**Kick-off: guarded camera quadcopter**

Our client is a consumer brand that will have this product made under contract. It wants a ready-to-fly camera quadcopter with propeller guards for beginners, who fly into walls and land hard. Plan for 50,000 a year. Factory cost, with battery but without handset, should stay under US$38.

**Size and flight**
- Ready to fly, it fits in 550 × 550 × 210 mm and weighs at most 550 g.
- It lifts a further 50 g, stuck on under the middle of the belly, and hovers for 5 minutes with it.
- Full thrust is 2.1 N per rotor, at about 125 W from the pack.

**Knocks**
- Flown level into a flat wall from any side, it touches with a guard before a propeller.
- A hard landing puts 15 N on either side of the landing gear, sometimes all at one end.

**Battery**
- It takes the client's pack: two lithium-polymer cells, 7.4 V, 1,200 mAh, rated 20 C, 63 × 28 × 15 mm and 62 g. The pack has an XT30 power plug and a three-pin XH balance plug.
- The owner changes it without tools. Old packs swell by up to 1 mm.

**Camera and lights**
- The camera sends 1-megapixel live video and records on a microSD card, 15 × 11 × 1 mm.
- It tilts by hand from level to at least 40° down, and at every tilt stays 30 mm above flat ground.
- There is a light at each corner that can be seen from below.

**Use and repair**
- It flies indoors, and outdoors in dry, calm weather.
- The owner can change a propeller with one small screwdriver.

Show us where the cost aim has shaped your choices, and which targets still need a test.

**Design reasoning**

**What has to be lifted**

At the mass limit with payload the craft weighs 0.60 × 9.81 = 5.9 N. Four rotors at 2.1 N give 8.4 N, so it can still climb. I budget 480 g, or 5.2 N with the payload.

Hover time sets the propeller. For a given thrust, ideal power falls as diameter grows. I take 196 mm propellers on a 260 mm square. That leaves 64 mm between neighbouring tips and keeps the discs about 10 mm clear of the fuselage in plan. I estimate 10 A in hover with the payload, plus 0.2 A for electronics and lights. Using 80% of the pack gives 0.8 × 1.2 / 10.2 × 60 = 5.6 minutes. Propellers of 150 mm would need 1.3 times the power and give about 4.3 minutes.

**A small motor for a large propeller**

At full throttle I expect each rotor to take 26 mNm at 5,800 rpm. Brushless motors could drive it directly, but each needs a three-phase controller. The cost aim decides for brushed 050 motors, each switched by one transistor. Such a motor gives 5.5 mNm at 30,000 rpm, far too little torque to drive the propeller directly, so I gear it down. Thirteen teeth on 67 give 5.15:1. With 7% lost in the mesh, the rotor gets 5.5 × 5.15 × 0.93 = 26 mNm.

The tooth force is 5.5 / 2.6 = 2.1 N. On a 3 mm face of module 0.4, with a form factor of 0.4, that is about 4 MPa; moulded acetal stands some 20 MPa in long, warm running. The pinion is hobbed brass.

Motor and rotor bearings sit in one carrier of glass-filled nylon, so one mould sets the 16.05 mm between their axes. The 3 mm steel shaft runs in two 3 × 6 × 2 ball bearings, 25.4 mm between centres. Thrust pulls the shaft's head onto the gear hub, and the hub onto the near bearing's inner ring. The gear's press fit therefore carries torque only.

Heat worries me more than strength. At full throttle a motor takes 4.2 × 7.4 = 31 W and delivers 17 W, so 14 W stays in a can 27 mm long. The sleeve has windows, and the motor cap has openings in its sides and crown, under the propeller's wash. Dry-weather use allows these open vents. The controller holds each motor below 5 A and stops all four if one stays at that limit for 0.3 s.

**Arms that leave room for the pack**

I draw the craft on its back, with z toward the belly and −y toward the nose. Two ABS shells, 1.3 mm thick, include the arms and motor pods. Separate arms would use smaller moulds but add four loaded joints and their screws. At 50,000 a year the large moulds are worth having.

A plain X would bring the arm lines together at the rotor centre, inside the pack's bay. I sweep the front arms 28° and the rear ones 59°, so their lines meet the centreline 61 and 86 mm ahead of it. Motor wires then lead toward the flight board, and the pack slides in from the tail. Slotted ribs hold the wires along each arm. Clear polycarbonate lenses in the arms' undersides cover the light boards.

The pack rests on two rails in the lower shell. Two sprung leaves in the tray press it there and leave 1.6 mm for swelling. A hinged door with a moulded latch shuts the bay. The board's power lead has a loop, so its connector can be drawn out through the door.

**Guards for walls and fingers**

A full ring would protect every side, but the added rim alone weighs about 14 g for four. I use an 86° arc on each outer corner, with hooked ends and three spokes, in unfilled nylon so that it can give. The rim's inner face is 10.8 mm beyond the blade tips. A flat wall from any level direction meets a guard at least 7 mm before a propeller. The inner sides stay open to fingers, which is the price of the lighter guard. For beginners that price is too high: before release the rim must run right round each propeller. Its 14 g brings the craft to 494 g, and the extra spokes have still to be worked out.

**Legs for a landing on one end**

With the camera 45° down, its lowest point is 65 mm below the belly. The splayed legs put the ground 104 mm below the belly, which leaves 39 mm.

Each skid is an aluminium tube, 8.5 mm across with a 0.5 mm wall. With 15 N on one foot, 65.5 mm from the collar's mouth, it sees 983 / 23.7 = 41 MPa. The alloy yields at about 170 MPa; at the screw hole in the middle, 50 MPa trebled by the hole's edge is still only 150 MPa. The strut is glass-filled nylon. The same load acts 93 mm from its shoulder in plan, so bending is at most 1.4 Nm. Over a section modulus of 58 mm³ at the shoulder that is 24 MPa. At the cross-screw hole, 4.5 mm inside the socket, the modulus falls to 39 mm³, so the full moment there would give 36 MPa. The hole's edge can more than double that, and damp glass-filled nylon breaks at about 100 MPa. The local stress must be worked out before release, and the bore narrowed if it is too high. The leg socket has two keels, 5 mm deep in a well of the shell, so its two screws don't take the sideways load alone. Foam feet soften the touch.

**A camera that tilts by hand**

The case turns on a moulded spigot, a squeezed rubber washer gives friction, and two lugs stop it at 0 and 45°. Its lead has a plug at each end, so the camera comes off without opening the shells. The card clears the mount only near the 45° stop. I accept that to keep the camera close beside its pivot.

**Making and mending**

Nearly every plastic piece is injection moulded, with draft, and with holes along the mould's opening where possible. The skids are sawn from tube and the rotor shafts headed from wire.

Bearings, motor, pinion, gear and shaft build up as four drives. Lenses, drives, flight board and tray go into the lower shell. The door is laid in its hinge notches, and the upper shell traps it. Caps, guards, spacers and propellers follow, then camera and legs. Pips on arms and blades match the two propeller hands.

One side screw frees a propeller. A guard needs its propeller off first, then two screws. Changing a motor with its plugged lead is a bench job: all four propellers and 19 shell screws. The craft has 87 screws, which costs assembly time.

**Check against the brief**

Two changes needed before release are not yet in the model: it still has the open guards, not the full rims, and it lacks the controller's 15 A limit after a burst.

- Size: met within 550 × 550 × 210 mm, 482 × 477 × 183 mm over guards, spinners and feet; 482 × 482 × 183 mm with full rims.
- Mass: estimated at 480 g, or 494 g with full rims before their extra spokes; to be weighed.
- Thrust: to be tested. Ideal power for 2.1 N is 11.3 W and the shaft has 15.8 W, so the rotor must reach 72% efficiency. That is ambitious for a moulded blade. At a more usual 60% it would give 1.9 N; if the test falls short, the blade's shape must be improved before its mould is cut.
- Payload and hover: 5.6 minutes calculated, about 5.4 with the rims' added 14 g; to be tested. The payload must fit between the mount and the level camera, clear of the camera's lead, so it can be at most 18 mm high. There is no clip for it.
- Power: 17 A × 7.4 V = 126 W, on target. The pack can give 24 A, but the XT30 pair is rated 15 A steady and 30 A peak, so full throttle is for short bursts. A beginner won't time them, so before release the controller must be set to bring the total down to 15 A after a burst whose length a heating test has to set; that costs some climb.
- Wall contact: met in geometry; guard flex to be tested.
- Landing: skid met, at most 150 of 170 MPa; strut not shown until the stress at its hole is known; tee, socket and shell to be drop-tested.
- Pack: size met, with 1.6 mm for the 1 mm of swelling. Changing it without tools needs a pull tape, which the client has yet to confirm on its pack; otherwise we must add one.
- Camera: tilt met at 45° for 40°, ground clearance met at 39 mm for 30 mm. The 11 × 1 mm card passes its 13 × 2 mm slot. Friction, video and recording to be tested.
- Lights: one in each arm, facing down; met.
- Propeller change: met with the open guards, one screw. A full rim would pass 5.7 mm from that screw's axis, so a small screwdriver, handle and all, must still be tried across it.
- Dry, calm weather: motor temperature over a whole pack to be tested; if it is too high, the vents or the motors must grow.
- Cost: not costed; priced parts and assembly time must be set against US$38 before moulds are ordered. Brushed motors, single-transistor switching and integral arms serve it.

design.py (build123d, millimetres) builds the pieces and their assembly, and ends with product, the parts list, where each made piece names the folder of its shop programs. Its other words: bodies: what moves as one, the first standing still; joins: how the copies of a body hold; joints: a tree, each at 0 in the pose drawn; after: joints that move first; holds_by: the pair that keeps a setting, or hand, or load; stops: copies that meet at the end of a range; couples: gears, screws, belts and cables; cables: drawn only; order: each copy with the way it comes from, and how far; show: about six seconds of the product at work; limbs: a latch, tab or flap that bends as part of its piece; yearly: how many are made in a year; spec: the ratings, loads, sizes and flows of such a product; drives: what moves each axis; tools: tool points with their payload; balances: it walks, flies, swims or balances. Part 1 of 3:

FILE: design.py
"""FPV quadcopter with propeller guards. It lies on its back, on its four spinners: +z is the belly, -y the nose."""

import math
from bisect import bisect
from functools import cache
from itertools import accumulate

from build123d import *


# ---------------------------------------------------------------- airframe
ROTOR_SPACING = 260
FRONT_SWEEP, REAR_SWEEP = 28, 59  # of the arms, from the x axis
SEAM = 48  # where the two shells meet
BELLY = 79  # the flat that carries the camera mount
WALL = 1.3
SKIN_DRAFT, DRAFT, PIN_DRAFT = 3, 1, 0.6
NOSE, TAIL, END_ROUND = -121, 76, 10
FRONT_BLEND, REAR_BLEND = 9, 14  # fillets between arms and fuselage
# Rows of the skin: station, from and to across it, canopy, belly
FUSELAGE = [(NOSE, -18, 18, 40, 66, 2.4), (-105, -24, 24, 33, 69, 2.4), (-85, -31, 31, 27, 75.5, 2.5), (-62, -37, 37, 23, 80, 2.8),
            (-40, -39, 39, 21, 80.5, 3), (-10, -40, 40, 20, 81, 3.2), (20, -40, 40, 22, 80.5, 3), (42, -36, 36, 26, 79, 2.8),
            (60, -29, 29, 31, 74.5, 3.2), (TAIL, -21, 21, 35, 69, 4.5)]
FRONT_ARM = [(12, -108, -62, 35, 66, 2.2), (22, -106, -63, 35, 67.5, 2.2), (32, -104.5, -64.5, 36, 67.5, 2.2), (43, -104.5, -69, 37, 66.5, 2.2),
             (55, -107, -76.5, 39, 63.5, 2.3), (67, -111, -83.5, 41, 59.5, 2.5), (82, -117, -92, 42.5, 57.5, 2.7),
             (100, -126, -102, 43, 56.5, 3), (120, -136.5, -113, 43, 56, 3)]
REAR_ARM = [(-222, -13, 8, 38, 60, 2.2), (-195, -14, 14, 35, 67, 2.2), (-170, -13.5, 18, 34, 69, 2.2), (-140, -13.5, 18, 35, 66, 2.3),
            (-112, -13.5, 14.5, 38, 61, 2.5), (-80, -12.5, 12.5, 41, 58, 2.7), (-48, -11.5, 11.5, 43, 56.5, 3), (-14, -10.5, 10.5, 43, 56, 3)]
# A pod, about its rotor axis with +x outboard: half of the floor's outline, and how far along it each point lies
POD_OUTLINE = [(24.5, 0), (22, 7.5), (14, 14.5), (0, 18), (-13, 15), (-22, 8), (-26, 0)]
POD_STEPS = [0, 1, 2.3, 4.1, 5.7, 7.1, 8.1]
POD_FLOOR, POD_LID, POD_EDGE = 60, 42.5, 0.8
SHAFT_PORT, PINION_PORT = 10.5, 8
VENT_X, VENT_PITCH, VENT_W = 38.5, 4.8, 1.6
LEADING_VENTS = [(-101.5, -88.5), (-102, -91), (-102.5, -93.5), (-103.5, -95.5)]
TRAILING_VENTS = [(-81, -70), (-81.5, -72.5), (-82, -75), (-83, -78)]
# Two arrow-shaped recesses down the belly, and a crease along each flank of the tail: three points of each edge
BELLY_ARROWS = [[(1.2, -104), (3, -81), (11.5, -51.5)], [(2, -47), (4.4, -39), (7.5, -31.5)]]
TAIL_CREASE, CREASE_W, RELIEF = [(17, 72), (17, 42), (24.5, 14)], 1.2, 0.35
POD_SCREWS = [(21.3, 0), (-28, 6.8), (-28, -6.8)]
BODY_SCREWS = [(0, -108), (35.5, -46), (-35.5, -46), (36.5, 35.5), (-36.5, 35.5), (59, -85), (-59, -85)]
JOINT_Z, SHELL_SEAT, SPIGOT_D = 50, 51.3, 3.4  # where the shells' bosses meet, and the screws' seat
RIM_RIBS = [(24, -108), (60, -108), (84, -117), (85, -95), (52, -27), (75, 14), (93, 47), (108, 74), (62, 42), (82, 75), (27, 60)]
RIB_T, RIB_DEPTH, RIB_RISE = 1, 2.6, 1.5
MOTOR_WIRE, LIGHT_WIRE, WIRE_Y, WIRE_Z, WIRE_GRIP = 1.3, 0.7, 2.4, 49.6, 0.1  # the wires' way along an arm, inside the lower shell
FRONT_CLIPS, REAR_CLIPS, CLIP_W = (-88.5,), (-113, -170), 8.4  # slotted ribs that hold them, in the pod's frame
MARK_D, MARK_PITCH, ARM_MARK, BLADE_MARK = 2.2, 4, -47, 24  # one pip on each A propeller and its arm, two on each B

# ---------------------------------------------------------------- screws in plastic
SMALL, SMALL_PILOT, SMALL_CLEAR, SMALL_BORE, SMALL_BOSS = 1.7, 1.35, 1.9, 3.6, 4
LARGE, LARGE_PILOT, LARGE_CLEAR, LARGE_BORE, LARGE_BOSS = 2.3, 1.8, 2.5, 4.8, 4.6
WELL_D = 5.8  # a boss round a counterbore
PILOT_DEPTH, LUG_T, STOUT_LUG = 4.6, 1.3, 2.2

# ---------------------------------------------------------------- rotor drive, in the pod's frame
MODULE, PINION_TEETH, GEAR_TEETH, SHIFT, BACKLASH, MESH_PLAY = 0.4, 13, 67, 0.3, 0.05, 0.05
MOTOR_X = -MODULE * (PINION_TEETH + GEAR_TEETH) / 2 - MESH_PLAY
MOTOR_D, MOTOR_FLATS, MOTOR_L, MOTOR_SHAFT = 15.5, 12, 27, 1.5  # 050 can
MOTOR_TAGS = [(-3.5, 3.2), (-3.5, -3.2)]  # plus on the first turns the shaft clockwise, seen on its end
PLATE_LOW, PLATE_HIGH = 53.2, 54.4  # the carrier's plate, on which the motor seats
GEAR_LOW, GEAR_FACE, GEAR_HUB_D, GEAR_HUB_TOP, GEAR_BORE = 55.1, 3, 7, 58.6, 3.06
GEAR_RIM_D, GEAR_WEB, GEAR_HOLES, GEAR_HOLE_D, GEAR_HOLE_R = 22.8, 1.2, 6, 4.6, 7.6
PINION_LOW, PINION_L, PINION_BORE = 54.8, 4, 1.5
KNURL_MEAN, KNURL_CREST, KNURL_RIDGES = 1.518, 1.59, 12  # on the motor's shaft
SHAFT_D, SHAFT_END, SHAFT_HEAD_D, SHAFT_HEAD_H = 3, 12, 5, 1
SHAFT_PLAY, END_FLOAT = 0.01, 0.2  # the shaft slides into its bearings
SEAT_D, SEAT_FROM, GEAR_LEAD = 3.1, 55.2, 0.4  # the gear's knurled seat, 0.04 tight, and the bore's lead-in
SHAFT_FLAT, FLAT_END = 1.1, 17.5  # clocks the propeller to its screw's hole
BEARING_D, BEARING_W, RACE_IN, RACE_OUT, RACEWAY_D, BALL_D = 6, 2, 4.2, 5.2, 3.7, 0.8  # MR63, 3 x 6 x 2
TOWER_D, TOWER_END = 8.2, 27
SLEEVE_WALL, SLEEVE_END, SLEEVE_GRIP, SLEEVE_WINDOW = 1.1, 41, 2.8, 8
NECK_ANGLE, BEVEL_W, BEVEL_H = 135, 0.7, 3.6  # the sleeve's inboard corners are bevelled to clear the pod's neck
FIN_LOW = 45  # the wires' fins end clear of the pod's lid
CARRIER_D, CARRIER_RING, SPOKE_W, SPOKE_RIB, FIN_T, FIN_END = 29, 1.8, 2.2, 3, 0.9, -25.4
POST_R, POSTS, PEG_D, PEG_H = 16.6, (40, -138, -40, 138), 2.8, 0.7  # four screws; the first two posts locate the carrier by a spigot
SPACER_D = 4.5
CAP_ROWS = [(POD_LID, -41, -7.2, 10.5), (30, -33.5, -7.6, 10.1), (22.8, -26.5, -7.9, 9.8)]  # height, tail, front, half width
CAP_WALL, CAP_WINDOW, CAP_SILL = 1.1, (-21.5, -13.5), 28.5
CAP_TAIL_SCREW = (-37.4, 0)
CAP_VENT_L, CAP_VENT_W, CAP_VENT_Y = 9, 3.2, 6  # in the crown, under the propeller's wash
CAP_SCREWS = [(-10, 12.4), (-10, -12.4), CAP_TAIL_SCREW]

# ---------------------------------------------------------------- propeller and guard
PROP_D, PROP_PLANE = 196, 15
PROP_ANGLES = [56, 119, 44, 110]
HUB_D, HUB_END, SPINNER_H, HUB_SCREW_Z, HUB_SEAT = 8.2, 24.5, 9, 21.3, 2.9
# Blade: radius, leading edge, trailing edge, their heights over the propeller's plane, thickness
BLADE = [(1.8, 3.2, -3.2, 0, 0, 3), (4.6, 3.8, -3.8, 0, 0, 3), (20, 8.5, -16.5, -3.5, 5.5, 1.9), (95, 7, -7, -1.1, 1.2, 1.2),
         (97.2, 6.2, -6.2, -1, 1, 1.1), (PROP_D / 2, 4.5, -4.5, -0.7, 0.7, 1)]
CAMBER = 0.04
GUARD_R, GUARD_Z, GUARD_ARC, GUARD_SPOKES, HOOK_R = 110, 14, 86, (-29, 0, 29), 4
RIM_W, RIM_H = 2.4, 3.2
SPOKE = [(15.9, 39.4, 5, 3.2), (30, 38, 4.8, 2.7), (45, 36.8, 4.6, 2.3), (60, 35.9, 4.3, 2.1), (75, 35, 4, 2), (88, 33.6, 3.7, 2), (98, 30.4, 3.4, 2),
         (104.5, 25.2, 3.1, 2), (107.5, 19.5, 2.8, 2), (GUARD_R - RIM_W / 2, GUARD_Z - 0.6, 2.3, 2)]  # radius, height, depth, width
GUARD_HUB_R, GUARD_HUB_H, GUARD_HUB_BACK = 17.5, 5.8, -6.6
GUARD_SCREWS = [(7, 9), (7, -9)]

# ---------------------------------------------------------------- arm lights, in the pod's frame
LENS_TIP, LENS_RIM, LENS_WALL, LENS_PLAY = -29.5, 52, 1.2, 0.15
FRONT_LENS = [(-38, 7.4), (-77, 9.3), (-69, -9.6), (-38, -7.4)]
REAR_LENS = [(-39, 8.3), (-100, 10), (-100, -10), (-39, -8.3)]
FRONT_LENS_SCREW, REAR_LENS_SCREW, LENS_TAB = -77.5, -104, 3.5
FRONT_LIGHT, REAR_LIGHT = -52, -72
LIGHT_L, LIGHT_W, LIGHT_T, LIGHT_Z, LIGHT_PEGS, LIGHT_HOLE = 30, 7, 1, 50.5, (-9.5, 12.5), 1.6
LIGHT_PADS, WIRE_HOLE, LIGHT_RIB = [(-13.2, 1.4), (-13.2, -1.4)], 0.8, 8

# ---------------------------------------------------------------- legs
LEG_SPLAY, LEG_SHOULDER = 30, (59.5, 0, 87)
PAD_TOP, PAD_FROM, PAD_TO, PAD_W = 75, 31, 61.5, 16.4
FLANGE_T, SOCKET_D, SOCKET_SCREWS = 4.4, 13.2, [(38, 0), (44.5, 0)]
STRUT_D, STRUT_L, STRUT_END_D, STRUT_END_L, STRUT_BORE = 13.4, 71, 9.2, 9, 6.6
KEEL_FROM, KEEL_TO, KEEL_DEPTH, KEEL_T, WELL_W = 39, 53.5, 5, 2.2, 13.2  # two keels under each socket stand in a well of the pad
KEY_W, KEY_H, KEY_L, CRUSH, CRUSH_ARC = 1.5, 0.8, 6, 0.04, 10  # the struts' keys, and the ribs that grip struts and skids
CROSS_AT, CROSS_SEAT, CROSS_L, CROSS_BOSS, CROSS_SPOT = 4.5, 6, 14, 5.2, 4.4  # cross screws, from the strut's shoulders
STEM_D, STEM_L, COLLAR_D, COLLAR_L, COLLAR_RIB, COLLAR_PITCH = 12.8, 29, 12, 26, 14.4, 7
SKID_D, SKID_WALL, SKID_L = 8.5, 0.5, 188
FOOT_D, FOOT_L, FOOT_BORE, FOOT_GROOVES, GROOVE_W, GROOVE_DEPTH = 19.5, 31, 7.6, 3, 2.6, 0.9
PLUG_D, PLUG_H, PLUG_L = 9.5, 1.6, 6
PLUG_RINGS, PLUG_RING_H = (-1.8, -4), 0.2

# ---------------------------------------------------------------- camera
MOUNT_W, MOUNT_FROM, MOUNT_TO, MOUNT_T, RAIL_X, RAIL_W, RAIL_H = 28, -30, 28, 2, 9.5, 2, 2
MOUNT_SCREWS = [(-1, 2), (-5, 23)]
PILLAR_X, PILLAR_Y, PILLAR_W, PILLAR_L, PILLAR_TOP = 11.5, 16.8, 15, 18.4, 105
HEAD_W, HEAD_FROM, HEAD_TO, HEAD_LOW, HEAD_TOP = 17.6, -0.5, 27.4, 102.5, 111
HEAD_SCREW, HEAD_KNOB, HEAD_LEAD = (13.5, 21), (9, 14), (16, 107.4)
LEAD_HOLE, LEAD_SLIT = 3.2, 1.7  # the lead is pressed in through a slit from the rim
CASE_WALL = 1.2
PIVOT, CAMERA_TILT, TILT_RANGE = (0, 18, 94), 14, 45  # tilted right down, the card's slot stands clear of the head
EAR_FACE, EAR_T, EAR_R, EAR_FLARE, JOURNAL_D = 0.6, 3, 7.2, 0.4, 4.8
STOP_IN, STOP_OUT, STOP_ARC, STOP_H = 4.25, 5.9, 60, 2.6  # two lugs that end the tilt
FRICTION_BORE, WASHER_D, FRICTION_T, WASHER_T = 5, 8, 2, 0.8
JOURNAL_END = EAR_FACE - EAR_T - 0.8 * FRICTION_T  # the rubber is squeezed by a fifth
CAMERA_X, CAMERA_W, CAMERA_FRONT, CAMERA_BACK, CAMERA_LOW, CAMERA_H = -13, 28, -50, 8.5, 7.6, 12  # about the pivot
CAMERA_SEAM = CAMERA_LOW + CAMERA_H / 2
OPTIC_D, BEZEL_W, BEZEL_OUT, STATUS_HOLE = 7.4, 10.4, 1.6, (-7, -14.5)
CARD_Y, CARD_L, CARD_H = -17.5, 13, 2  # slot for a microSD card
CARD_SIZE, HOLDER_DEPTH = (15, 11, 1), 14  # microSD, 15 x 11 x 1: its holder takes it flush with the case
CAMERA_SCREWS, CAMERA_LEAD, VIDEO_Z, VIDEO_T = [(-21, -33.5), (-8, 0.5)], (-12, -8), 10.8, 1
LEAD_CORES = [("red", (0.3, -0.5, 0.3)), ("black", (-0.5, 0, -0.4)), ("dark red", (0.3, 0.5, -0.2))]  # and how each lies in the lead
AERIAL_X, AERIAL_D, AERIAL_L, AERIAL_TIP, AERIAL_RISE, AERIAL_YAW, COAX_D = -3, 4, 23, 35, 12, 7, 1.4

# ---------------------------------------------------------------- battery bay
PACK_L, PACK_W, PACK_H, PACK_FRONT, PACK_PLAY = 63, 28, 15, -6, 1
TRAY_FLOOR, PACK_SWELL = 49.6, 1.6  # two leaves hold the pack this far off the floor, against the rails, and give way to a thicker one
PACK_LOW, PACK_BACK = TRAY_FLOOR + PACK_SWELL, PACK_FRONT + PACK_L
RAIL_LOW, PACK_RAIL_X, PACK_RAIL_T = PACK_LOW + PACK_H, 9, 1.2
TAB_W, TAB_T, TAB_Z, TAB_OUT, TAB_FOLD = 12, 0.3, 56.2, 16, 11  # the pack's pull tape; unfolded it stands 8 out of the tail
CUSHION_SIZE, CUSHION_FITTED = (24, 4, 6), 3  # foam ahead of the pack takes up its length
TRAY_WALL, TRAY_TOP, TRAY_END, TRAY_SCREWS = 1.2, 58, PACK_BACK + 1, [(x, y) for x in (19.5, -19.5) for y in (2, 32)]
FLARE, FLARE_L, SHELF_END = 1.6, 7, 71.6
XT_W, XT_H, XT_L, XT_PITCH, POWER_Y, POWER_WIRE = 10.2, 5.2, 10, 5, 68.2, 2  # XT30 pair, across the bay behind the pack
XH_SIZE, XH_PITCH, BALANCE_AT = (9.8, 4.1, 7.5), 2.5, (11.2, 60.6)  # JST XH plug of the balance lead
LEAF_W, SLIT, FRONT_LEAF, REAR_LEAF = 10, 1.2, (26, 5), (38.5, 63)  # root and tip
DETENT_H, RUNNER_T, RUNNER_X = 1.2, 1.5, 3.5
LEAF_PRELOAD = 0.6  # the runners are moulded this far into the pack's room, so that the leaves press it on the rails
BAY_HALF, JAMB_Y = 16.5, 71.9  # the jambs beside the door, which carry its pins
HINGE_Y, HINGE_BAR, HINGE_PIN, PIN_L, DOOR_SILL = 74, 2.6, 2, 3.5, 45
DOOR_FACE, DOOR_T, DOOR_PLAY, DOOR_OPEN = TAIL - 0.5, 1.5, 0.3, 125
TONGUE_W, TONGUE_T, TONGUE_ROOT, TONGUE_FOLD, TONGUE_TOP, TONGUE_TIP = 12, 1.3, 58.6, 62, RAIL_LOW - 0.3, TAIL + 3  # the door's folded latch
CATCH_Y, BARB_H, LATCH_BEND = 74.2, 1, 5.8  # the barb holds by 0.7

# ---------------------------------------------------------------- flight board, in its own frame (parts toward the canopy)
BOARD_W, BOARD_L, BOARD_T, BOARD_Y, BOARD_Z, DAMPER_T, DAMPER_SQUEEZE = 50, 55, 1.2, -38.5, 68, 1, 0.15
BOARD_HOLES, BOARD_HOLE_D = [(x, y) for x in (21.5, -21.5) for y in (-24, 14)], 4
DAMPER_D, DAMPER_BORE, BOARD_POST_D, FLANGE_D = 6, 3, 5.2, 5.5  # a grommet on a shouldered post, under a washer-head screw
BOARD_SEAT, BOARD_CLAMP = BOARD_Z + DAMPER_T - DAMPER_SQUEEZE, BOARD_Z - BOARD_T - DAMPER_T + DAMPER_SQUEEZE
MOTOR_SOCKETS = [(-20, -15, 90), (-20, 4, 90), (20, 4, -90), (20, -15, -90)]  # x, y, turn
LIGHT_SOCKETS = [(-13.5, -24.2, 0), (-21.5, -5.5, 90), (21.5, -5.5, -90), (13.5, -24.2, 0)]
CAMERA_SOCKET, POWER_PADS, POWER_HOLE, AERIAL_PAD = (21, 22.5, 90), [(-21, 23.5), (-15.5, 23.5)], 1.6, (13, 25.5)
VH = (3.96, 1.7, 7.9, 8.5, 9.4, 16.5)  # JST VH: pitch, hole, length for two pins, width, height, height with its plug
PH = (2, 0.75, 5.9, 4.5, 6, 8)  # JST PH, likewise
KK = (2.54, 1.2, 5.1, 5.8, 11.7, 15.9)  # Molex KK 254, likewise; its plug stands 5 out of the belly
PLUG_GRIP = 0.04
SLIDER_Y, SLIDER_L, SLIDER_W, SLIDER_RISE = -58, 16, 10, 1.3  # the oval opening, and the knob's height over it
SLIDER_T, SLIDER_PLAY, SLIDER_STEM = 1.1, 0.4, (4.7, 4.2)
SWITCH_SIZE, SWITCH_LEVER, SWITCH_TRAVEL, SWITCH_HOLE = (11.6, 4, 5), (2.5, 2, 4), 2.5, 0.9

# ---------------------------------------------------------------- places
PODS = [Pos(x * ROTOR_SPACING / 2, y * ROTOR_SPACING / 2) * Rot(Z=turn)
        for x, y, turn in ((1, -1, -FRONT_SWEEP), (1, 1, REAR_SWEEP), (-1, 1, 180 - REAR_SWEEP), (-1, -1, 180 + FRONT_SWEEP))]
HANDS = [1, -1, 1, -1]  # the way each rotor turns about +z
ROTORS = [Pos(pod.position) * Rot(Z=angle) for pod, angle in zip(PODS, PROP_ANGLES)]
LENS_SCREWS = [pod * Pos(x, 0) for pod, x in zip(PODS, (FRONT_LENS_SCREW, REAR_LENS_SCREW, REAR_LENS_SCREW, FRONT_LENS_SCREW))]
LIGHTS = [pod * Pos(x, 0, LIGHT_Z) for pod, x in zip(PODS, (FRONT_LIGHT, REAR_LIGHT, REAR_LIGHT, FRONT_LIGHT))]
CLIPS = [FRONT_CLIPS, REAR_CLIPS, REAR_CLIPS, FRONT_CLIPS]
SHELL_SCREWS = [pod * Pos(at) for pod in PODS for at in POD_SCREWS] + [Pos(at) for at in BODY_SCREWS]
SIDES = [Rot(Z=0), Rot(Z=180)]
LEG = Pos(LEG_SHOULDER) * Rot(Y=LEG_SPLAY)
TEE = LEG * Pos(0, 0, STRUT_L + STEM_L)
SOCKET_CROSS = Pos(0, 0, -CROSS_AT) * Rot(X=90)  # a cross screw's frame: its head is toward +z
TEE_CROSS = [Pos(0, 0, CROSS_AT - STEM_L) * Rot(Y=-90), Rot(Y=-90)]
CAMERA = Pos(PIVOT) * Rot(X=-CAMERA_TILT)
AERIAL = Pos(AERIAL_X, CAMERA_BACK + 1, CAMERA_SEAM) * Rot(Z=-AERIAL_YAW) * Rot(X=AERIAL_RISE - 90)  # in the camera's frame
BOARD = Pos(0, BOARD_Y, BOARD_Z) * Rot(Y=180)
SWITCH = Pos(0, SLIDER_Y, BOARD_Z)
POWER = Pos(0, POWER_Y, TRAY_FLOOR + XT_H / 2) * Rot(Y=-90)  # where plug and socket meet
FLIP = Rot(X=180)
TEE_SOCKET = Pos(0, 0, -STEM_L) * Rot(Z=90) * FLIP
COLLAR_HALVES = [turn * Rot(X=90) for turn in SIDES]
MODULE_SOCKET = Pos(*CAMERA_LEAD, VIDEO_Z) * FLIP  # in the camera's frame
UP = (Align.CENTER, Align.CENTER, Align.MIN)
DOWN = (Align.CENTER, Align.CENTER, Align.MAX)


def slope(degrees):
    return math.tan(math.radians(degrees))


def posts(angles):
    return [Rot(Z=angle) * Pos(POST_R, 0) for angle in angles]


def in_pods(places):
    return [pod * (at if isinstance(at, Location) else Pos(at)) for pod in PODS for at in places]


def on_board(x, y, turn, back=False):
    """A socket's place in the board's frame."""
    return Pos(x, y, 0 if back else BOARD_T) * Rot(Z=turn) * Rot(X=180 * back)


def rod(d, z0, z1):
    return Solid.make_cylinder(d / 2, abs(z1 - z0), Plane((0, 0, min(z0, z1))))


def boss(d, z0, z1, draft=PIN_DRAFT):
    """A drafted boss or bore on the z axis: d across at z0, wider toward z1."""
    return Solid.make_cone(d / 2, d / 2 + abs(z1 - z0) * slope(draft), abs(z1 - z0), Plane((0, 0, z0), z_dir=(0, 0, z1 - z0)))


def rib(length, width, z0, z1, draft=PIN_DRAFT):
    """A drafted block about the z axis: length by width at z0, larger toward z1."""
    more = 2 * abs(z1 - z0) * slope(draft)
    root = Face.make_rect(length + more, width + more, Plane((0, 0, z1), x_dir=(1, 0, 0), z_dir=(0, 0, z0 - z1)))
    return Solid.extrude_taper(root, Vector(0, 0, z0 - z1), draft)


def turned(points):
    """A solid of revolution about z, from (radius, height) points."""
    return Solid.revolve(Face(Wire.make_polygon([(r, 0, z) for r, z in points])), 360, Axis.Z)


def sector(inner, outer, start, arc, z0, z1):
    """A piece of a ring about z."""
    return Rot(Z=start) * Solid.revolve(Face(Wire.make_polygon([(inner, 0, z0), (outer, 0, z0), (outer, 0, z1), (inner, 0, z1)])), arc, Axis.Z)


def pips(hand):
    """Where the pips of that hand lie along a line."""
    return [k * MARK_PITCH for k in range(1 if hand > 0 else 2)]


def level_edges(part, z):
    return [e for e in part.edges() if abs(e.bounding_box().min.Z - z) < 1e-3 and e.bounding_box().size.Z < 1e-3]


# ================================================================ the skin
def arch(x, y0, y1, base, top, fullness):
    """Half a section across x: from y0 to y1 at the base, leaning in by the draft."""
    y, half, high, power = (y0 + y1) / 2, (y1 - y0) / 2, top - base, 2 / fullness
    lean = slope(SKIN_DRAFT) * abs(high)
    turns = [k * math.pi / 400 for k in range(401)]
    rise = [math.sin(t) ** power if 0 < k < 400 else 0 for k, t in enumerate(turns)]
    fine = [Vector(x, y + (half - lean * r) * math.copysign(abs(math.cos(t)) ** power, math.cos(t)), base + high * r) for t, r in zip(turns, rise)]
    run = [0, *accumulate((b - a).length for a, b in zip(fine, fine[1:]))]
    spots = [(bisect(run, s := run[-1] * k / 12) - 1, s) for k in range(1, 12)]
    points = [fine[0], *(fine[i] + (fine[i + 1] - fine[i]) * ((s - run[i]) / (run[i + 1] - run[i])) for i, s in spots), fine[-1]]
    ways = [Vector(0, -lean, way * high).normalized() * (run[-1] / 12) for way in (1, -1)]
    return Wire([Edge.make_spline(points, ways, parameters=list(range(13)), scale=False), Edge.make_line(fine[-1], fine[0])])


def even(rows, count):
    """Rows at even steps, on curves that pass through the given ones without overshooting them."""
    steps = [math.hypot(b[0] - a[0], max(abs(v - u) for u, v in zip(a[1:4], b[1:4]))) for a, b in zip(rows, rows[1:])]
    rates = [[(v - u) / h for u, v in zip(a, b)] for a, b, h in zip(rows, rows[1:], steps)]
    slopes = [rates[0], *([2 * p * q / (p + q) if p * q > 0 else 0 for p, q in zip(a, b)] for a, b in zip(rates, rates[1:])), rates[-1]]
    for i in range(count):
        s, k = i * sum(steps) / (count - 1), 0
        while k < len(steps) - 1 and s > steps[k]:
            s, k = s - steps[k], k + 1
        t, h = s / steps[k], steps[k]
        yield [(1 + 2 * t) * (1 - t) ** 2 * a + t * (1 - t) ** 2 * h * p + t * t * (3 - 2 * t) * b + t * t * (t - 1) * h * q
               for a, b, p, q in zip(rows[k], rows[k + 1], slopes[k], slopes[k + 1])]


def hull(rows, side, wall, sink, ends=(0, 0), count=16):
    """A loft along x on the belly's (1) or canopy's (-1) side of the seam, a wall inside the skin. It reaches past the seam by sink; ends rounds it off."""
    rows = [(r[0], r[1], r[2], r[4] if side > 0 else r[3], r[5]) for r in rows]
    near = [(rows[max(k - 1, 0)], rows[min(k + 1, len(rows) - 1)]) for k in range(len(rows))]
    rows = [(r[0], *(r[i] + way * wall * math.hypot(1, (b[i] - a[i]) / (b[0] - a[0])) for i, way in ((1, 1), (2, -1), (3, -side))), r[4])
            for r, (a, b) in zip(rows, near)]
    base = SEAM - side * sink
    for way, depth in zip((1, -1), ends):
        (x, y0, y1, top, fullness), *rest = rows[::way]
        end = [(x - way * wall, y0, y1, top, fullness)]
        if depth:
            backs = [(f, wall + (depth - wall) * (1 - math.sqrt(1 - f * f)) + f) for f in (0.12, 0.3, 0.5, 0.7, 0.87, 0.97)]
            end = [(x + way * back, *(a + (b - a) * back / abs(rest[0][0] - x) for a, b in zip((y0, y1), rest[0][1:3])), base + (top - base) * f, fullness)
                   for f, back in backs]
        rows = (end + rest)[::way]
    return Solid.make_loft([arch(x, y0, y1, base, top, fullness) for x, y0, y1, top, fullness in even(rows, count)])


def pod_body(side, wall, sink):
    def outline(z):
        inset = wall - POD_EDGE + side * (z - SEAM) * slope(SKIN_DRAFT)
        long, wide = 1 - inset / POD_OUTLINE[0][0], 1 - inset / POD_OUTLINE[3][1]
        return Wire([Edge.make_spline([Vector(x * long, way * y * wide, z) for x, y in POD_OUTLINE], [Vector(0, way * 8.5, 0), Vector(0, -way * 9, 0)],
                                      parameters=POD_STEPS, scale=False) for way in (1, -1)])

    top = (POD_FLOOR if side > 0 else POD_LID) - side * wall
    body = Solid.make_loft([outline(SEAM - side * sink), outline(top)], ruled=True)
    return body if wall else body.fillet(POD_EDGE, level_edges(body, top))


def beyond(z, side):
    """All that lies past the height z, on that side."""
    return Solid.make_box(500, 500, 80, Plane((-250, -250, z if side > 0 else z - 80)))


def blended(body, arm, radius, side, wall):
    """The body with an arm on each side, filleted where they meet."""
    both = body.fuse(arm, arm.mirror(Plane.YZ)).cut(beyond(SEAM - side * (0.1 + wall / 2), -side))
    middles = [(e, e @ 0.5) for e in both.edges() if e.bounding_box().size.Z > 3]
    roots = [e for e, p in middles if arm.distance_to(Vector(abs(p.X), p.Y, p.Z)) < 1e-3 and body.distance_to(p) < 1e-3]
    return both.fillet(radius + wall, roots)


def fuselage(side, wall):
    return Rot(Z=90) * hull(FUSELAGE, side, wall, 0.3 + wall, (END_ROUND, END_ROUND * (side < 0)), 32)


@cache
def skin(side, wall):
    """Fuselage, arms and pods on one side of the seam as one solid; with a wall, the room inside."""
    sink = 0.3 + wall
    body = blended(fuselage(side, wall), PODS[1] * hull(REAR_ARM, side, wall, sink + 0.2), REAR_BLEND, side, wall)
    body = blended(body, hull(FRONT_ARM, side, wall, sink + 0.1), FRONT_BLEND, side, wall)
    with BuildPart() as half:
        add(body)
        with Locations(*PODS):
            add(pod_body(side, wall, sink + 0.3))
        if side > 0:
            add(beyond(BELLY - wall, 1), mode=Mode.SUBTRACT)
            with BuildSketch(Plane.XY.offset(JOINT_Z + 2 - wall)):  # pads for the legs
                with Locations(*[turn * Pos((PAD_FROM + PAD_TO) / 2, 0) for turn in SIDES]):
                    SlotOverall(PAD_TO - PAD_FROM + 1.6 - 2 * wall, PAD_W + 1.6 - 2 * wall)
            extrude(amount=PAD_TOP - JOINT_Z - 2, taper=2)
    return half.part


def tail_cut():
    """What lies behind the drafted end of the battery bay."""
    return Pos(0, TAIL - 0.05, SEAM) * Rot(X=DRAFT) * Solid.make_box(60, 10, 40, Plane((-30, 0, -5)))


def lens_plan(corners, grow, z):
    """A lens seen from the belly: round toward the pod, with rounded corners at its root."""
    with BuildSketch(Plane.XY.offset(z)) as plan:
        with BuildLine():
            Polyline(*corners)
            ThreePointArc(corners[-1], (LENS_TIP, 0), corners[0])
        make_face()
        fillet(plan.vertices().sort_by(Axis.X)[:2], 2.5)
        if grow:
            offset(amount=grow, kind=Kind.ARC if grow > 0 else Kind.INTERSECTION)
    return plan.sketch


def vents():
    with BuildPart() as slots:
        with BuildSketch(Plane.XY.offset(JOINT_Z)):
            for k, (y0, y1) in [*enumerate(LEADING_VENTS), *enumerate(TRAILING_VENTS)]:
                with Locations(*[(way * (VENT_X + k * VENT_PITCH), (y0 + y1) / 2) for way in (1, -1)]):
                    SlotOverall(y1 - y0, VENT_W, rotation=90)
        extrude(amount=BELLY - JOINT_Z)
    return slots.part


def hinge_bore(d, length):
    return Solid.make_cylinder(d / 2, length, Plane((-length / 2, HINGE_Y, SEAM), z_dir=(1, 0, 0)))


def hinge_seats():
    return hinge_bore(HINGE_PIN + 0.3, 2 * (BAY_HALF + PIN_L + 0.3))


def jambs(inside, z0, z1):
    """A block on each side of the door."""
    return [Pos(way * (inside + 5), JAMB_Y + 4) * rib(10, 8, z0, z1) for way in (1, -1)]


def ramp(y, degrees):
    """What is cut off the bay's ceiling from y toward the tail, to lead the pack and the barb in."""
    return Pos(0, y, RAIL_LOW) * Rot(X=degrees) * Solid.make_box(40, 8, 4, Plane((-20, -1, -4)))


def door_catch():
    return (Pos(0, CATCH_Y + 2) * rib(TONGUE_W + 0.4, 4, RAIL_LOW, BELLY)).cut(ramp(CATCH_Y + 0.7, 35))


def pack_rails():
    """The pack lies against them in flight, and the door shuts against their ends."""
    front, back = PACK_FRONT + 1, DOOR_FACE - DOOR_T - 0.05
    return [(Pos(way * PACK_RAIL_X, (front + back) / 2) * rib(PACK_RAIL_T, back - front, RAIL_LOW, BELLY + 1)).cut(ramp(back - 3, 6)) for way in (1, -1)]


def wire_clip():
    """A rib across an arm, with a slot for each motor wire and one for the light's pair."""
    with BuildPart() as clip:
        add(rib(RIB_T, CLIP_W, SEAM + 0.3, BELLY))
        with BuildSketch(Plane.YZ):
            with Locations(*[(y, WIRE_Z + MOTOR_WIRE / 2 + 0.1) for y in (-WIRE_Y, 0, WIRE_Y)]):
                Rectangle(MOTOR_WIRE - WIRE_GRIP, 4, align=(Align.CENTER, Align.MAX))
        extrude(amount=RIB_T, both=True, mode=Mode.SUBTRACT)
    return clip.part


def leg_well(wall=0):
    """The well in a leg's pad; with a wall, the block in which it is sunk."""
    with BuildPart() as well:
        with BuildSketch(Plane.XY.offset(PAD_TOP + 0.5)):
            with Locations(((PAD_FROM + PAD_TO) / 2, 0)):
                SlotOverall(PAD_TO - PAD_FROM - PAD_W + WELL_W + 2 * wall, WELL_W + 2 * wall)
        extrude(amount=-KEEL_DEPTH - 0.8 - wall, taper=PIN_DRAFT)
    return well.part


def belly_relief():
    """The arrows and creases, sunk evenly into the fuselage."""
    with BuildPart() as relief:
        with BuildSketch(Plane.XY.offset(SEAM + 12)):
            for edge in BELLY_ARROWS:
                with BuildLine():
                    sides = [ThreePointArc(*[(way * x, y) for x, y in edge]) for way in (1, -1)]
                    for end in (0, 1):
                        Line(sides[0] @ end, sides[1] @ end)
                make_face()
            for way in (1, -1):
                SlotArc(Edge.make_three_point_arc(*[(way * x, y) for x, y in TAIL_CREASE]), CREASE_W)
        extrude(amount=BELLY - SEAM, dir=(0, 0, 1))
        add(Pos(0, 0, -RELIEF) * fuselage(1, 0).cut(beyond(BELLY, 1)), mode=Mode.SUBTRACT)
    return relief.part


# ================================================================ shells
def make_lower_shell():
    board_posts = [Pos(-x, y + BOARD_Y) for x, y in BOARD_HOLES]
    leg_screws = [turn * Pos(at) for turn in SIDES for at in SOCKET_SCREWS]
    lens_seat, well_floor, over = LENS_RIM + LUG_T, PAD_TOP - KEEL_DEPTH - 0.3, BELLY + 1
    with BuildPart() as room:  # the hollow, less the bosses and ribs that stand in it
        add(skin(1, WALL))
        with Locations(*SHELL_SCREWS):
            add(boss(WELL_D, SEAM + 0.3, over), mode=Mode.SUBTRACT)
        with Locations(*in_pods([(POD_SCREWS[0][0] + 3, 0)])):  # ties the outer boss to the pod's wall
            add(rib(4, 4, SEAM + 0.6, POD_FLOOR), mode=Mode.SUBTRACT)
        with Locations(*in_pods(posts(POSTS))):
            add(boss(SMALL_BOSS - 0.3, PLATE_HIGH, POD_FLOOR), mode=Mode.SUBTRACT)
        with Locations(*LENS_SCREWS):
            add(boss(SMALL_BOSS, lens_seat, over), mode=Mode.SUBTRACT)
        with Locations(*in_pods([(LENS_TIP + 2, 0)])):  # pads for the lenses' tabs
            add(rib(2.4, 4, lens_seat, POD_FLOOR), mode=Mode.SUBTRACT)
        with Locations(*board_posts):
            add([boss(BOARD_POST_D, BOARD_SEAT, over), rod(DAMPER_BORE, BOARD_CLAMP, BOARD_SEAT + 1)], mode=Mode.SUBTRACT)
        with Locations(*TRAY_SCREWS):
            add(boss(SMALL_BOSS, TRAY_TOP, over), mode=Mode.SUBTRACT)
        with Locations(*SIDES):
            add(leg_well(WALL + 0.1), mode=Mode.SUBTRACT)
        with Locations(*MOUNT_SCREWS):
            add(boss(LARGE_BOSS, BELLY - 6.5, over), mode=Mode.SUBTRACT)
        add([*pack_rails(), door_catch(), *jambs(BAY_HALF, SEAM - 2, over)], mode=Mode.SUBTRACT)
        with Locations(*[pod * Pos(x, 0) for pod, clips in zip(PODS, CLIPS) for x in clips]):
            add(wire_clip(), mode=Mode.SUBTRACT)
    with BuildPart() as shell:
        add(skin(1, 0))
        add([beyond(SEAM, -1), tail_cut()], mode=Mode.SUBTRACT)
        add(belly_relief(), mode=Mode.SUBTRACT)
        add(room.part, mode=Mode.SUBTRACT)
        with Locations(*in_pods(posts(POSTS[:2]))):
            peg, tip = PEG_D / 2, PLATE_HIGH - PEG_H
            add(turned([(0, tip), (peg - 0.2, tip), (peg, tip + 0.3), (peg, PLATE_HIGH + 1), (0, PLATE_HIGH + 1)]))
        with Locations(*SIDES):  # the legs' wells, with the screws' bosses and their web standing in them
            add(leg_well(), mode=Mode.SUBTRACT)
        with Locations(*leg_screws):
            add(boss(LARGE_BOSS, PAD_TOP, well_floor - 0.5))
        with Locations(*[turn * Pos((PAD_FROM + PAD_TO) / 2, 0) for turn in SIDES]):
            add(rib(PAD_TO - PAD_FROM - 2.4, RIB_T, PAD_TOP - 0.4, well_floor - 0.4))
        with Locations(*PODS):
            add([rod(SHAFT_PORT, POD_FLOOR - 2, over), Pos(MOTOR_X, 0) * rod(PINION_PORT, POD_FLOOR - 2, over)], mode=Mode.SUBTRACT)
        with BuildPart(mode=Mode.SUBTRACT):  # windows for the lenses
            for pod, corners in zip(PODS, (FRONT_LENS, REAR_LENS)):
                window = pod * extrude(lens_plan(corners, LENS_PLAY, JOINT_Z), BELLY - JOINT_Z, dir=(0, 0, 1), mode=Mode.PRIVATE)
                add([window, window.mirror(Plane.YZ)])
        add(vents(), mode=Mode.SUBTRACT)
        with Locations(*SHELL_SCREWS):  # socket for the other shell's spigot, screw hole and counterbore
            socket, bore = SPIGOT_D / 2 + 0.15, SMALL_BORE / 2
            add(turned([(0, SEAM + 0.1), (socket, SEAM + 0.1), (socket, JOINT_Z), (SMALL_CLEAR / 2, JOINT_Z), (SMALL_CLEAR / 2, SHELL_SEAT),
                        (bore, SHELL_SEAT), (bore + (over - SHELL_SEAT) * slope(PIN_DRAFT), over), (0, over)]), mode=Mode.SUBTRACT)
        add([at * rod(SMALL_PILOT, seat - 1, seat + PILOT_DEPTH)
             for places, seat in ((in_pods(posts(POSTS)), PLATE_HIGH), (LENS_SCREWS, lens_seat), ([Pos(at) for at in TRAY_SCREWS], TRAY_TOP))
             for at in places], mode=Mode.SUBTRACT)
        with Locations(*board_posts):
            add(rod(SMALL_PILOT, BOARD_CLAMP, BELLY - 4), mode=Mode.SUBTRACT)
        with Locations(*leg_screws, *MOUNT_SCREWS):
            add(rod(LARGE_PILOT, PAD_TOP - 8, over), mode=Mode.SUBTRACT)
        with BuildSketch(Plane.XY.offset(BELLY - 5)):  # openings for the switch and the camera's plug
            with Locations((0, SLIDER_Y)):
                Rectangle(SWITCH_TRAVEL, SLIDER_W)
                with GridLocations(SWITCH_TRAVEL, 0, 2, 1):
                    Ellipse((SLIDER_L - SWITCH_TRAVEL) / 2, SLIDER_W / 2)
            with Locations((-CAMERA_SOCKET[0], CAMERA_SOCKET[1] + BOARD_Y)):
                RectangleRounded(KK[3] + 1, KK[2] + KK[0] + 1, 0.8)
        extrude(amount=6, mode=Mode.SUBTRACT)
        add(hinge_seats(), mode=Mode.SUBTRACT)
    return shell.part


def rim_rib_places():
    """Each rib's place on the inside of the rim, with +x pointing inward."""
    face = skin(-1, WALL).intersect(Face.make_rect(500, 500, Plane.XY.offset(SEAM)))
    rim = Compound(face).faces()[0].outer_wire()
    for x, y in RIM_RIBS:
        for way in (1, -1):
            point = rim.closest_points(Vertex(way * x, y, SEAM))[0]
            along = rim.tangent_at(rim.param_at_point(point))
            inward = along.cross(Vector(0, 0, 1))
            inward *= 1 if Compound(face).faces()[0].is_inside(point + inward) else -1
            yield Pos(point.X, point.Y) * Rot(Z=math.degrees(math.atan2(inward.Y, inward.X)))


def lid_openings():
    """What passes through a pod's lid: the bearing tower, the motor's sleeve and its wires."""
    with BuildPart() as openings:
        with BuildSketch(Plane.XY.offset(POD_LID - 1)):
            with Locations((MOTOR_X, 0)):
                Circle(MOTOR_D / 2 + SLEEVE_WALL + 0.5)
                Rectangle(MOTOR_FLATS + 2 * SLEEVE_WALL + 1, 30, mode=Mode.INTERSECT)
            with Locations((MOTOR_X - 7, 0)):
                RectangleRounded(21, 7.6, 1.5)
            with Locations((MOTOR_X / 2, 0)):
                Rectangle(-MOTOR_X, 2.2)
            Circle(TOWER_D / 2 + 0.4)
        extrude(amount=4)
    return openings.part


def make_upper_shell():
    ribs, under, pod_bosses = list(rim_rib_places()), 15, in_pods(CAP_SCREWS + GUARD_SCREWS)
    light_ribs = [at * rib(LIGHT_RIB, 1.2, -0.05, under + 10 - LIGHT_Z) for at in LIGHTS]  # keep the light boards on their pegs
    with BuildPart() as room:
        add(skin(-1, WALL))
        with Locations(*SHELL_SCREWS):
            add(boss(SMALL_BOSS, SEAM + 2, under), mode=Mode.SUBTRACT)
        with Locations(*in_pods([(POD_SCREWS[0][0] + 3, 0)])):
            add(rib(4, 2, SEAM - 0.5, POD_LID), mode=Mode.SUBTRACT)
        with Locations(*pod_bosses):
            add(boss(SMALL_BOSS, POD_LID + PILOT_DEPTH, POD_LID), mode=Mode.SUBTRACT)
        with Locations(*[at * Pos(RIB_DEPTH / 2 - 0.4, 0) for at in ribs]):
            add(rib(RIB_DEPTH + 0.8, RIB_T, SEAM + 2, under + 10), mode=Mode.SUBTRACT)
        add([*light_ribs, *jambs(BAY_HALF - 0.3, SEAM + 2, under)], mode=Mode.SUBTRACT)
    with BuildPart() as shell:
        add(skin(-1, 0))
        add(beyond(SEAM, 1), mode=Mode.SUBTRACT)
        add(room.part, mode=Mode.SUBTRACT)
        add([backing.cut(beyond(SEAM, -1)) for backing in light_ribs])
        with Locations(*SHELL_SCREWS):  # spigots that locate the other shell
            add(turned([(0, SEAM - 0.5), (SPIGOT_D / 2, SEAM - 0.5), (SPIGOT_D / 2, JOINT_Z - 0.4), (SPIGOT_D / 2 - 0.3, JOINT_Z), (0, JOINT_Z)]))
            add(rod(SMALL_PILOT, JOINT_Z - PILOT_DEPTH, JOINT_Z), mode=Mode.SUBTRACT)
        with Locations(*[pod * Pos(ARM_MARK - x, 0) for pod, hand in zip(PODS, HANDS) for x in pips(hand)]):
            add(rod(MARK_D, POD_LID - 0.6, POD_LID + 1))
        with BuildSketch(*[Plane(at * Pos(0, 0, SEAM) * Rot(X=90)) for at in ribs]):  # the ribs rise inside its rim
            Polygon((0.3, -0.5), (RIB_DEPTH - 0.1, -0.5), (RIB_DEPTH - 0.1, RIB_RISE), (0.9, RIB_RISE), (0.3, 0.5), align=None)
        extrude(amount=RIB_T / 2, both=True)
        with Locations(*PODS):
            add(lid_openings(), mode=Mode.SUBTRACT)
        with Locations(*in_pods([CAP_TAIL_SCREW])):  # level with the pod's lid
            add(rod(SMALL_BOSS, POD_LID, POD_LID + 1.4))
        with Locations(*pod_bosses):
            add(rod(SMALL_PILOT, POD_LID - 1, SEAM), mode=Mode.SUBTRACT)
        add(hinge_seats(), mode=Mode.SUBTRACT)
        with Locations((0, HINGE_Y + 1, DOOR_SILL)):  # room for the door's hinge bar; the open door rests on its sill
            Box(2 * BAY_HALF, HINGE_BAR + 6, SEAM - DOOR_SILL, align=UP, mode=Mode.SUBTRACT)
    return shell.part


# ================================================================ arm lights
def arm_in_pod(front, wall):
    return PODS[0].inverse() * hull(FRONT_ARM, 1, wall, 0.4 + wall) if front else hull(REAR_ARM, 1, wall, 0.5 + wall)


def lens_body(front, wall):
    """The lens as a solid from its rim up; with a wall, the room in it."""
    with BuildPart() as body:
        extrude(lens_plan(FRONT_LENS if front else REAR_LENS, -wall, LENS_RIM - wall / 4), 14, dir=(0, 0, 1), taper=DRAFT)
        add(arm_in_pod(front, wall), mode=Mode.INTERSECT)
    return body.part


@cache
def lens(front):
    screw, light = (FRONT_LENS_SCREW, FRONT_LIGHT) if front else (REAR_LENS_SCREW, REAR_LIGHT)
    pegs, seat = [(light + x, 0) for x in LIGHT_PEGS], LIGHT_Z + LIGHT_T
    with BuildPart() as room:
        add(lens_body(front, LENS_WALL))
        with Locations(*pegs):
            add(boss(2.8, seat, BELLY), mode=Mode.SUBTRACT)
    with BuildPart() as part:
        add(lens_body(front, 0))
        with BuildSketch(Plane.XY.offset(LENS_RIM)):  # lug and tab
            with Locations((screw + 2.5, 0)):
                SlotCenterToCenter(5, SMALL_BOSS + 0.6)
            with Locations((LENS_TIP + 0.5, 0)):
                RectangleRounded(LENS_TAB + 1.5, LENS_TAB, 0.8)
        extrude(amount=LUG_T)
        add(room.part, mode=Mode.SUBTRACT)
        with Locations(*pegs):  # pegs that locate the light board
            pin = LIGHT_HOLE / 2 - 0.1
            add(turned([(0, LIGHT_Z - 0.5), (pin - 0.25, LIGHT_Z - 0.5), (pin, LIGHT_Z - 0.1), (pin, seat), (1.3, seat), (1.3, LENS_RIM + 0.5), (0, LENS_RIM + 0.5)]))
        with Locations((screw, 0)):
            add(rod(SMALL_CLEAR, LENS_RIM, LENS_RIM + LUG_T), mode=Mode.SUBTRACT)
    return part.part


def make_front_lens_a():
    return lens(True)


def make_front_lens_b():
    with BuildPart() as part:
        add(mirror(lens(True), Plane.XZ, mode=Mode.PRIVATE))
    return part.part


def make_rear_lens():
    return lens(False)


def make_light_board():
    with BuildPart() as board:
        with BuildSketch():
            Rectangle(LIGHT_L, LIGHT_W)
            with Locations(*[(x, 0) for x in LIGHT_PEGS]):
                Circle(LIGHT_HOLE / 2, mode=Mode.SUBTRACT)
            with Locations(*LIGHT_PADS):
                Circle(WIRE_HOLE / 2, mode=Mode.SUBTRACT)
        extrude(amount=LIGHT_T)
    return board.part


# ================================================================ rotor drive
def can(grow, z):
    """The motor's section, about its own axis."""
    with BuildSketch(Plane.XY.offset(z)) as section:
        Circle(MOTOR_D / 2 + grow)
        Rectangle(MOTOR_FLATS + 2 * grow, 30, mode=Mode.INTERSECT)
    return section.sketch

def make_carrier():
    at_motor, grip_end, rim = Pos(MOTOR_X, 0), PLATE_LOW - SLEEVE_GRIP, MOTOR_D / 2 + SLEEVE_WALL + 0.25
    with BuildPart() as carrier:
        with BuildSketch(Plane.XY.offset(PLATE_LOW)):  # spoked plate
            Circle(CARRIER_D / 2)
            Circle(CARRIER_D / 2 - CARRIER_RING, mode=Mode.SUBTRACT)
            for angle in (*POSTS, 180):
                with Locations(Rot(Z=angle)):
                    Rectangle(CARRIER_D / 2 - 0.5, SPOKE_W, align=(Align.MIN, Align.CENTER))
        extrude(amount=PLATE_HIGH - PLATE_LOW)
        with BuildSketch(Plane.XY.offset(PLATE_HIGH)):  # lugs
            with Locations(*posts(POSTS)):
                with Locations((-1.2, 0)):
                    SlotCenterToCenter(2.4, SMALL_BOSS + 0.4)
        extrude(amount=-STOUT_LUG)
        with Locations(*[Rot(Z=angle) * Pos(POST_R / 2 + 0.5, 0) for angle in POSTS]):  # a rib from the tower to each lug
            add(rib(POST_R - 5.5, RIB_T + 0.2, PLATE_LOW - SPOKE_RIB, PLATE_HIGH - 0.2))
        add(boss(TOWER_D, TOWER_END, PLATE_HIGH))
        extrude(at_motor * can(SLEEVE_WALL + 0.25, PLATE_HIGH), PLATE_HIGH - SLEEVE_END, dir=(0, 0, -1), taper=DRAFT)
        with BuildSketch(*[Plane(at_motor * Rot(Z=way * NECK_ANGLE) * Rot(X=90)) for way in (1, -1)]):  # bevels at the pod's neck
            Polygon((rim - BEVEL_W, PLATE_HIGH), (rim, PLATE_HIGH - BEVEL_H), (rim, PLATE_HIGH), align=None)
        extrude(amount=rim / 2, both=True, mode=Mode.SUBTRACT)
        with Locations((MOTOR_X / 2 + 1.5, 0)):  # web between tower and sleeve
            add(rib(6.5, 1, SLEEVE_END + 3, PLATE_HIGH - 0.2))
        with Locations(*[(FIN_END + 1.6, way * WIRE_Y + side * (MOTOR_WIRE - WIRE_GRIP + FIN_T) / 2) for way in (1, -1) for side in (1, -1)]):  # fins that grip the motor's wires
            add(rib(3.2, FIN_T - 0.1, FIN_LOW, PLATE_HIGH - 0.2))
        extrude(at_motor * can(-0.03, grip_end - 0.1), SLEEVE_GRIP + 0.1, dir=(0, 0, 1), mode=Mode.SUBTRACT)
        extrude(at_motor * can(0.18, SLEEVE_END), grip_end - SLEEVE_END, dir=(0, 0, 1), taper=DRAFT, mode=Mode.SUBTRACT)
        with Locations(at_motor):  # the pinion passes, and two windows let air along the can
            add([rod(6.8, PLATE_LOW, PLATE_HIGH), rib(SLEEVE_WINDOW, MOTOR_D + 3, grip_end - 0.6, SLEEVE_END - 1, DRAFT)], mode=Mode.SUBTRACT)
        seat, waist = BEARING_D / 2 - 0.02, (TOWER_END + PLATE_HIGH) / 2  # seats for 3 x 6 x 2 bearings
        add(turned([(0, TOWER_END), (seat + 0.25, TOWER_END), (seat, TOWER_END + 0.3), (seat, TOWER_END + BEARING_W), (RACE_OUT / 2, TOWER_END + BEARING_W),
                    (RACE_OUT / 2 - 0.15, waist), (RACE_OUT / 2, PLATE_HIGH - BEARING_W), (seat, PLATE_HIGH - BEARING_W), (seat, PLATE_HIGH - 0.3),
                    (seat + 0.25, PLATE_HIGH), (0, PLATE_HIGH)]), mode=Mode.SUBTRACT)
        with Locations(*posts(POSTS)):
            add(rod(SMALL_CLEAR, PLATE_HIGH - STOUT_LUG, PLATE_HIGH), mode=Mode.SUBTRACT)
        with Locations(*posts(POSTS[:2])):
            add(rod(PEG_D + 0.1, PLATE_HIGH - PEG_H - 0.1, PLATE_HIGH), mode=Mode.SUBTRACT)
    return carrier.part


def make_motor():
    with BuildPart() as motor:
        extrude(can(0, -MOTOR_L), MOTOR_L, dir=(0, 0, 1))
        chamfer(level_edges(motor.part, 0), 0.4)
        add([rod(5, 0, 1.2), rod(4, -MOTOR_L - 0.8, -MOTOR_L)])
        with Locations(*[(x, y, -MOTOR_L) for x, y in MOTOR_TAGS]):
            Box(1.4, 0.3, 1.8, align=DOWN)
        add(rod(MOTOR_SHAFT + 0.04, 2 - MOTOR_L, 1.2), mode=Mode.SUBTRACT)
    return motor.part


def make_motor_shaft():
    end = PINION_LOW + PINION_L + 0.3 - PLATE_LOW
    with BuildPart() as shaft:
        add(rod(MOTOR_SHAFT, 2.02 - MOTOR_L, end))
        chamfer(level_edges(shaft.part, end), 0.2)
        with BuildSketch(Plane.XY.offset(end - PINION_L)):  # straight knurl for the pinion: its crests, on its mean diameter
            Circle(KNURL_MEAN / 2)
            with PolarLocations(KNURL_CREST / 2 - 0.08, KNURL_RIDGES):
                RegularPolygon(0.08, 4)
        extrude(amount=PINION_L - 0.5)
    return shaft.part


def teeth(count, shift):
    """The outline of an involute gear of 20 degrees, with a tooth on +x."""
    angle, pitch = math.radians(20), MODULE * count / 2
    base, tip, root = pitch * math.cos(angle), pitch + MODULE * (1 + shift), pitch - MODULE * (1.25 - shift)
    involute = lambda a: math.tan(a) - a
    half = lambda r: (math.pi / 2 + 2 * shift * math.tan(angle)) / count - BACKLASH / 2 / pitch + involute(angle) - involute(math.acos(min(base / r, 1)))
    point = lambda r, k, way: Vector(r, 0).rotate(Axis.Z, math.degrees(2 * math.pi * k / count + way * half(r)))
    foot = max(base, root)
    with BuildSketch() as outline:
        with BuildLine():
            for k in range(count):
                for way in (-1, 1):
                    ThreePointArc(*(point(r, k, way) for r in (foot, (foot + tip) / 2, tip)))
                    if foot > root:
                        Line(point(root, k, way), point(foot, k, way))
                RadiusArc(point(tip, k, -1), point(tip, k, 1), -tip)
                RadiusArc(point(root, k, 1), point(root, k + 1, -1), -root)
        make_face()
    return outline.sketch


def make_pinion():
    with BuildPart() as pinion:
        extrude(teeth(PINION_TEETH, SHIFT), PINION_L, dir=(0, 0, 1))
        add(turned([(0, 0), (PINION_BORE / 2 + 0.25, 0), (PINION_BORE / 2, 0.25), (PINION_BORE / 2, PINION_L), (0, PINION_L)]), mode=Mode.SUBTRACT)
    return pinion.part


def make_main_gear():
    middle, top = GEAR_LOW + GEAR_FACE / 2, GEAR_LOW + GEAR_FACE
    with BuildPart() as gear:
        extrude(Pos(0, 0, GEAR_LOW) * teeth(GEAR_TEETH, -SHIFT), GEAR_FACE, dir=(0, 0, 1))
        add([boss(GEAR_RIM_D, middle + way * GEAR_WEB / 2, middle + way * GEAR_FACE, 5) for way in (1, -1)], mode=Mode.SUBTRACT)
        add(turned([(0, PLATE_HIGH), (SPACER_D / 2 + 0.05, PLATE_HIGH), (SPACER_D / 2 + 0.1, GEAR_LOW), (GEAR_HUB_D / 2, GEAR_LOW), (GEAR_HUB_D / 2 + 0.05, middle),
                    (GEAR_HUB_D / 2, GEAR_HUB_TOP), (0, GEAR_HUB_TOP)]))  # the hub's nose bears on the inner ring alone
        fillet([edge for way in (1, -1) for edge in level_edges(gear.part, middle + way * GEAR_WEB / 2)], 0.4)
        with PolarLocations(GEAR_HOLE_R, GEAR_HOLES):
            add(rod(GEAR_HOLE_D, GEAR_LOW, top), mode=Mode.SUBTRACT)
        add(turned([(0, PLATE_HIGH), (GEAR_BORE / 2, PLATE_HIGH), (GEAR_BORE / 2, GEAR_HUB_TOP - GEAR_LEAD), (GEAR_BORE / 2 + GEAR_LEAD, GEAR_HUB_TOP), (0, GEAR_HUB_TOP)]),
            mode=Mode.SUBTRACT)
    return gear.part


def shaft_profile():
    """The shaft as it is headed, from wire of its seat's diameter."""
    r, head, top = SEAT_D / 2, SHAFT_HEAD_D / 2, GEAR_HUB_TOP + SHAFT_HEAD_H
    return [(0, SHAFT_END), (r - 0.3, SHAFT_END), (r, SHAFT_END + 0.5), (r, GEAR_HUB_TOP - 0.2), (r + 0.2, GEAR_HUB_TOP),
            (head, GEAR_HUB_TOP), (head, top - 0.3), (head - 0.3, top), (0, top)]


def make_rotor_shaft():
    with BuildPart() as shaft:
        add(turned(shaft_profile()))  # knurled under the head, in the gear
        with Locations((0, 0, SHAFT_END)):  # ground for the bearings, as far as the gear's seat
            add(ring(SHAFT_D - SHAFT_PLAY, SHAFT_HEAD_D, SEAT_FROM - SHAFT_END), mode=Mode.SUBTRACT)
        with Locations((0, -SHAFT_FLAT, FLAT_END)):
            Box(SHAFT_D, 1, FLAT_END, align=(Align.CENTER, Align.MAX, Align.MAX), mode=Mode.SUBTRACT)
        with Locations(Pos(0, 0, HUB_SCREW_Z) * Rot(X=90)):  # M1.6 for the propeller's screw
            Cylinder(0.8, 2 * SHAFT_D, mode=Mode.SUBTRACT)
    return shaft.part


def ring(bore, outside, height):
    with BuildPart() as part:
        with BuildSketch():
            Circle(outside / 2)
            Circle(bore / 2, mode=Mode.SUBTRACT)
        extrude(amount=height)
    return part.part


def balls(play=0):
    """The room that a bearing's balls and cage sweep, down into the inner ring's raceway."""
    return Pos(0, 0, (BEARING_W - BALL_D) / 2 - play) * ring(RACEWAY_D - 2 * play, RACE_OUT, BALL_D + 2 * play)


def make_bearing_inner():
    with BuildPart() as inner:
        add(ring(SHAFT_D, RACE_IN, BEARING_W))
        add(balls(0.02), mode=Mode.SUBTRACT)
    return inner.part


def make_bearing_outer():
    with BuildPart() as outer:
        add([ring(RACE_OUT, BEARING_D, BEARING_W), balls()])
    return outer.part


def make_spacer():
    return ring(SHAFT_D + 0.1, SPACER_D, TOWER_END - HUB_END - END_FLOAT)


def cap_body(wall):
    """The motor cap as a solid; with a wall, the room in it."""
    with BuildPart() as body:
        for k, (z, tail, front, half) in enumerate(CAP_ROWS):
            with BuildSketch(Plane.XY.offset(z + wall * (0.01, 0.5, 1)[k])) as plan:
                side = [(front - wall, half - wall), (MOTOR_X - 5, half - wall), (tail + wall * 1.2, 6.5 - wall)]
                Polygon(*side, *[(x, -y) for x, y in side[::-1]], align=None)
                fillet(plan.vertices().group_by(Axis.X)[-1], 5.5 - wall)
                fillet(plan.vertices().group_by(Axis.X)[0], 3 - wall)
        loft(ruled=True)
    return body.part


def cap_windows():
    return Pos(sum(CAP_WINDOW) / 2, 0) * rib(CAP_WINDOW[1] - CAP_WINDOW[0] - 1, 24, CAP_SILL, POD_LID + 0.5, 2)


def make_motor_cap():
    seat, floor, motor_end = POD_LID - STOUT_LUG, CAP_ROWS[-1][0] + CAP_WALL, PLATE_LOW - MOTOR_L
    with BuildPart() as room:
        add(cap_body(CAP_WALL))
        with Locations(CAP_TAIL_SCREW):
            add(boss(WELL_D, POD_LID + 0.5, CAP_SILL), mode=Mode.SUBTRACT)
    with BuildPart() as cap:
        add(cap_body(0))
        with BuildSketch(Plane.XY.offset(POD_LID)):  # lugs
            with Locations((CAP_SCREWS[0][0], 0)):
                SlotCenterToCenter(2 * CAP_SCREWS[0][1], SMALL_BOSS + 0.8, rotation=90)
        extrude(amount=-STOUT_LUG)
        add([room.part, cap_windows()], mode=Mode.SUBTRACT)
        with Locations((MOTOR_X, 0)):  # a collar that keeps the motor in its sleeve
            add(turned([(2.3, floor - 0.3), (3.4, floor - 0.3), (3.35, motor_end - 0.2), (2.35, motor_end - 0.2)]))
        with BuildSketch(Plane.XY.offset(floor + 0.1)):
            with Locations(*[(MOTOR_X - 0.5, way * CAP_VENT_Y) for way in (1, -1)]):
                SlotOverall(CAP_VENT_L, CAP_VENT_W)
        extrude(amount=-2 * CAP_WALL, mode=Mode.SUBTRACT)
        with Locations(CAP_TAIL_SCREW):
            add(boss(SMALL_BORE, seat, CAP_SILL), mode=Mode.SUBTRACT)
        with Locations(*CAP_SCREWS):
            add(rod(SMALL_CLEAR, seat, POD_LID), mode=Mode.SUBTRACT)
    return cap.part
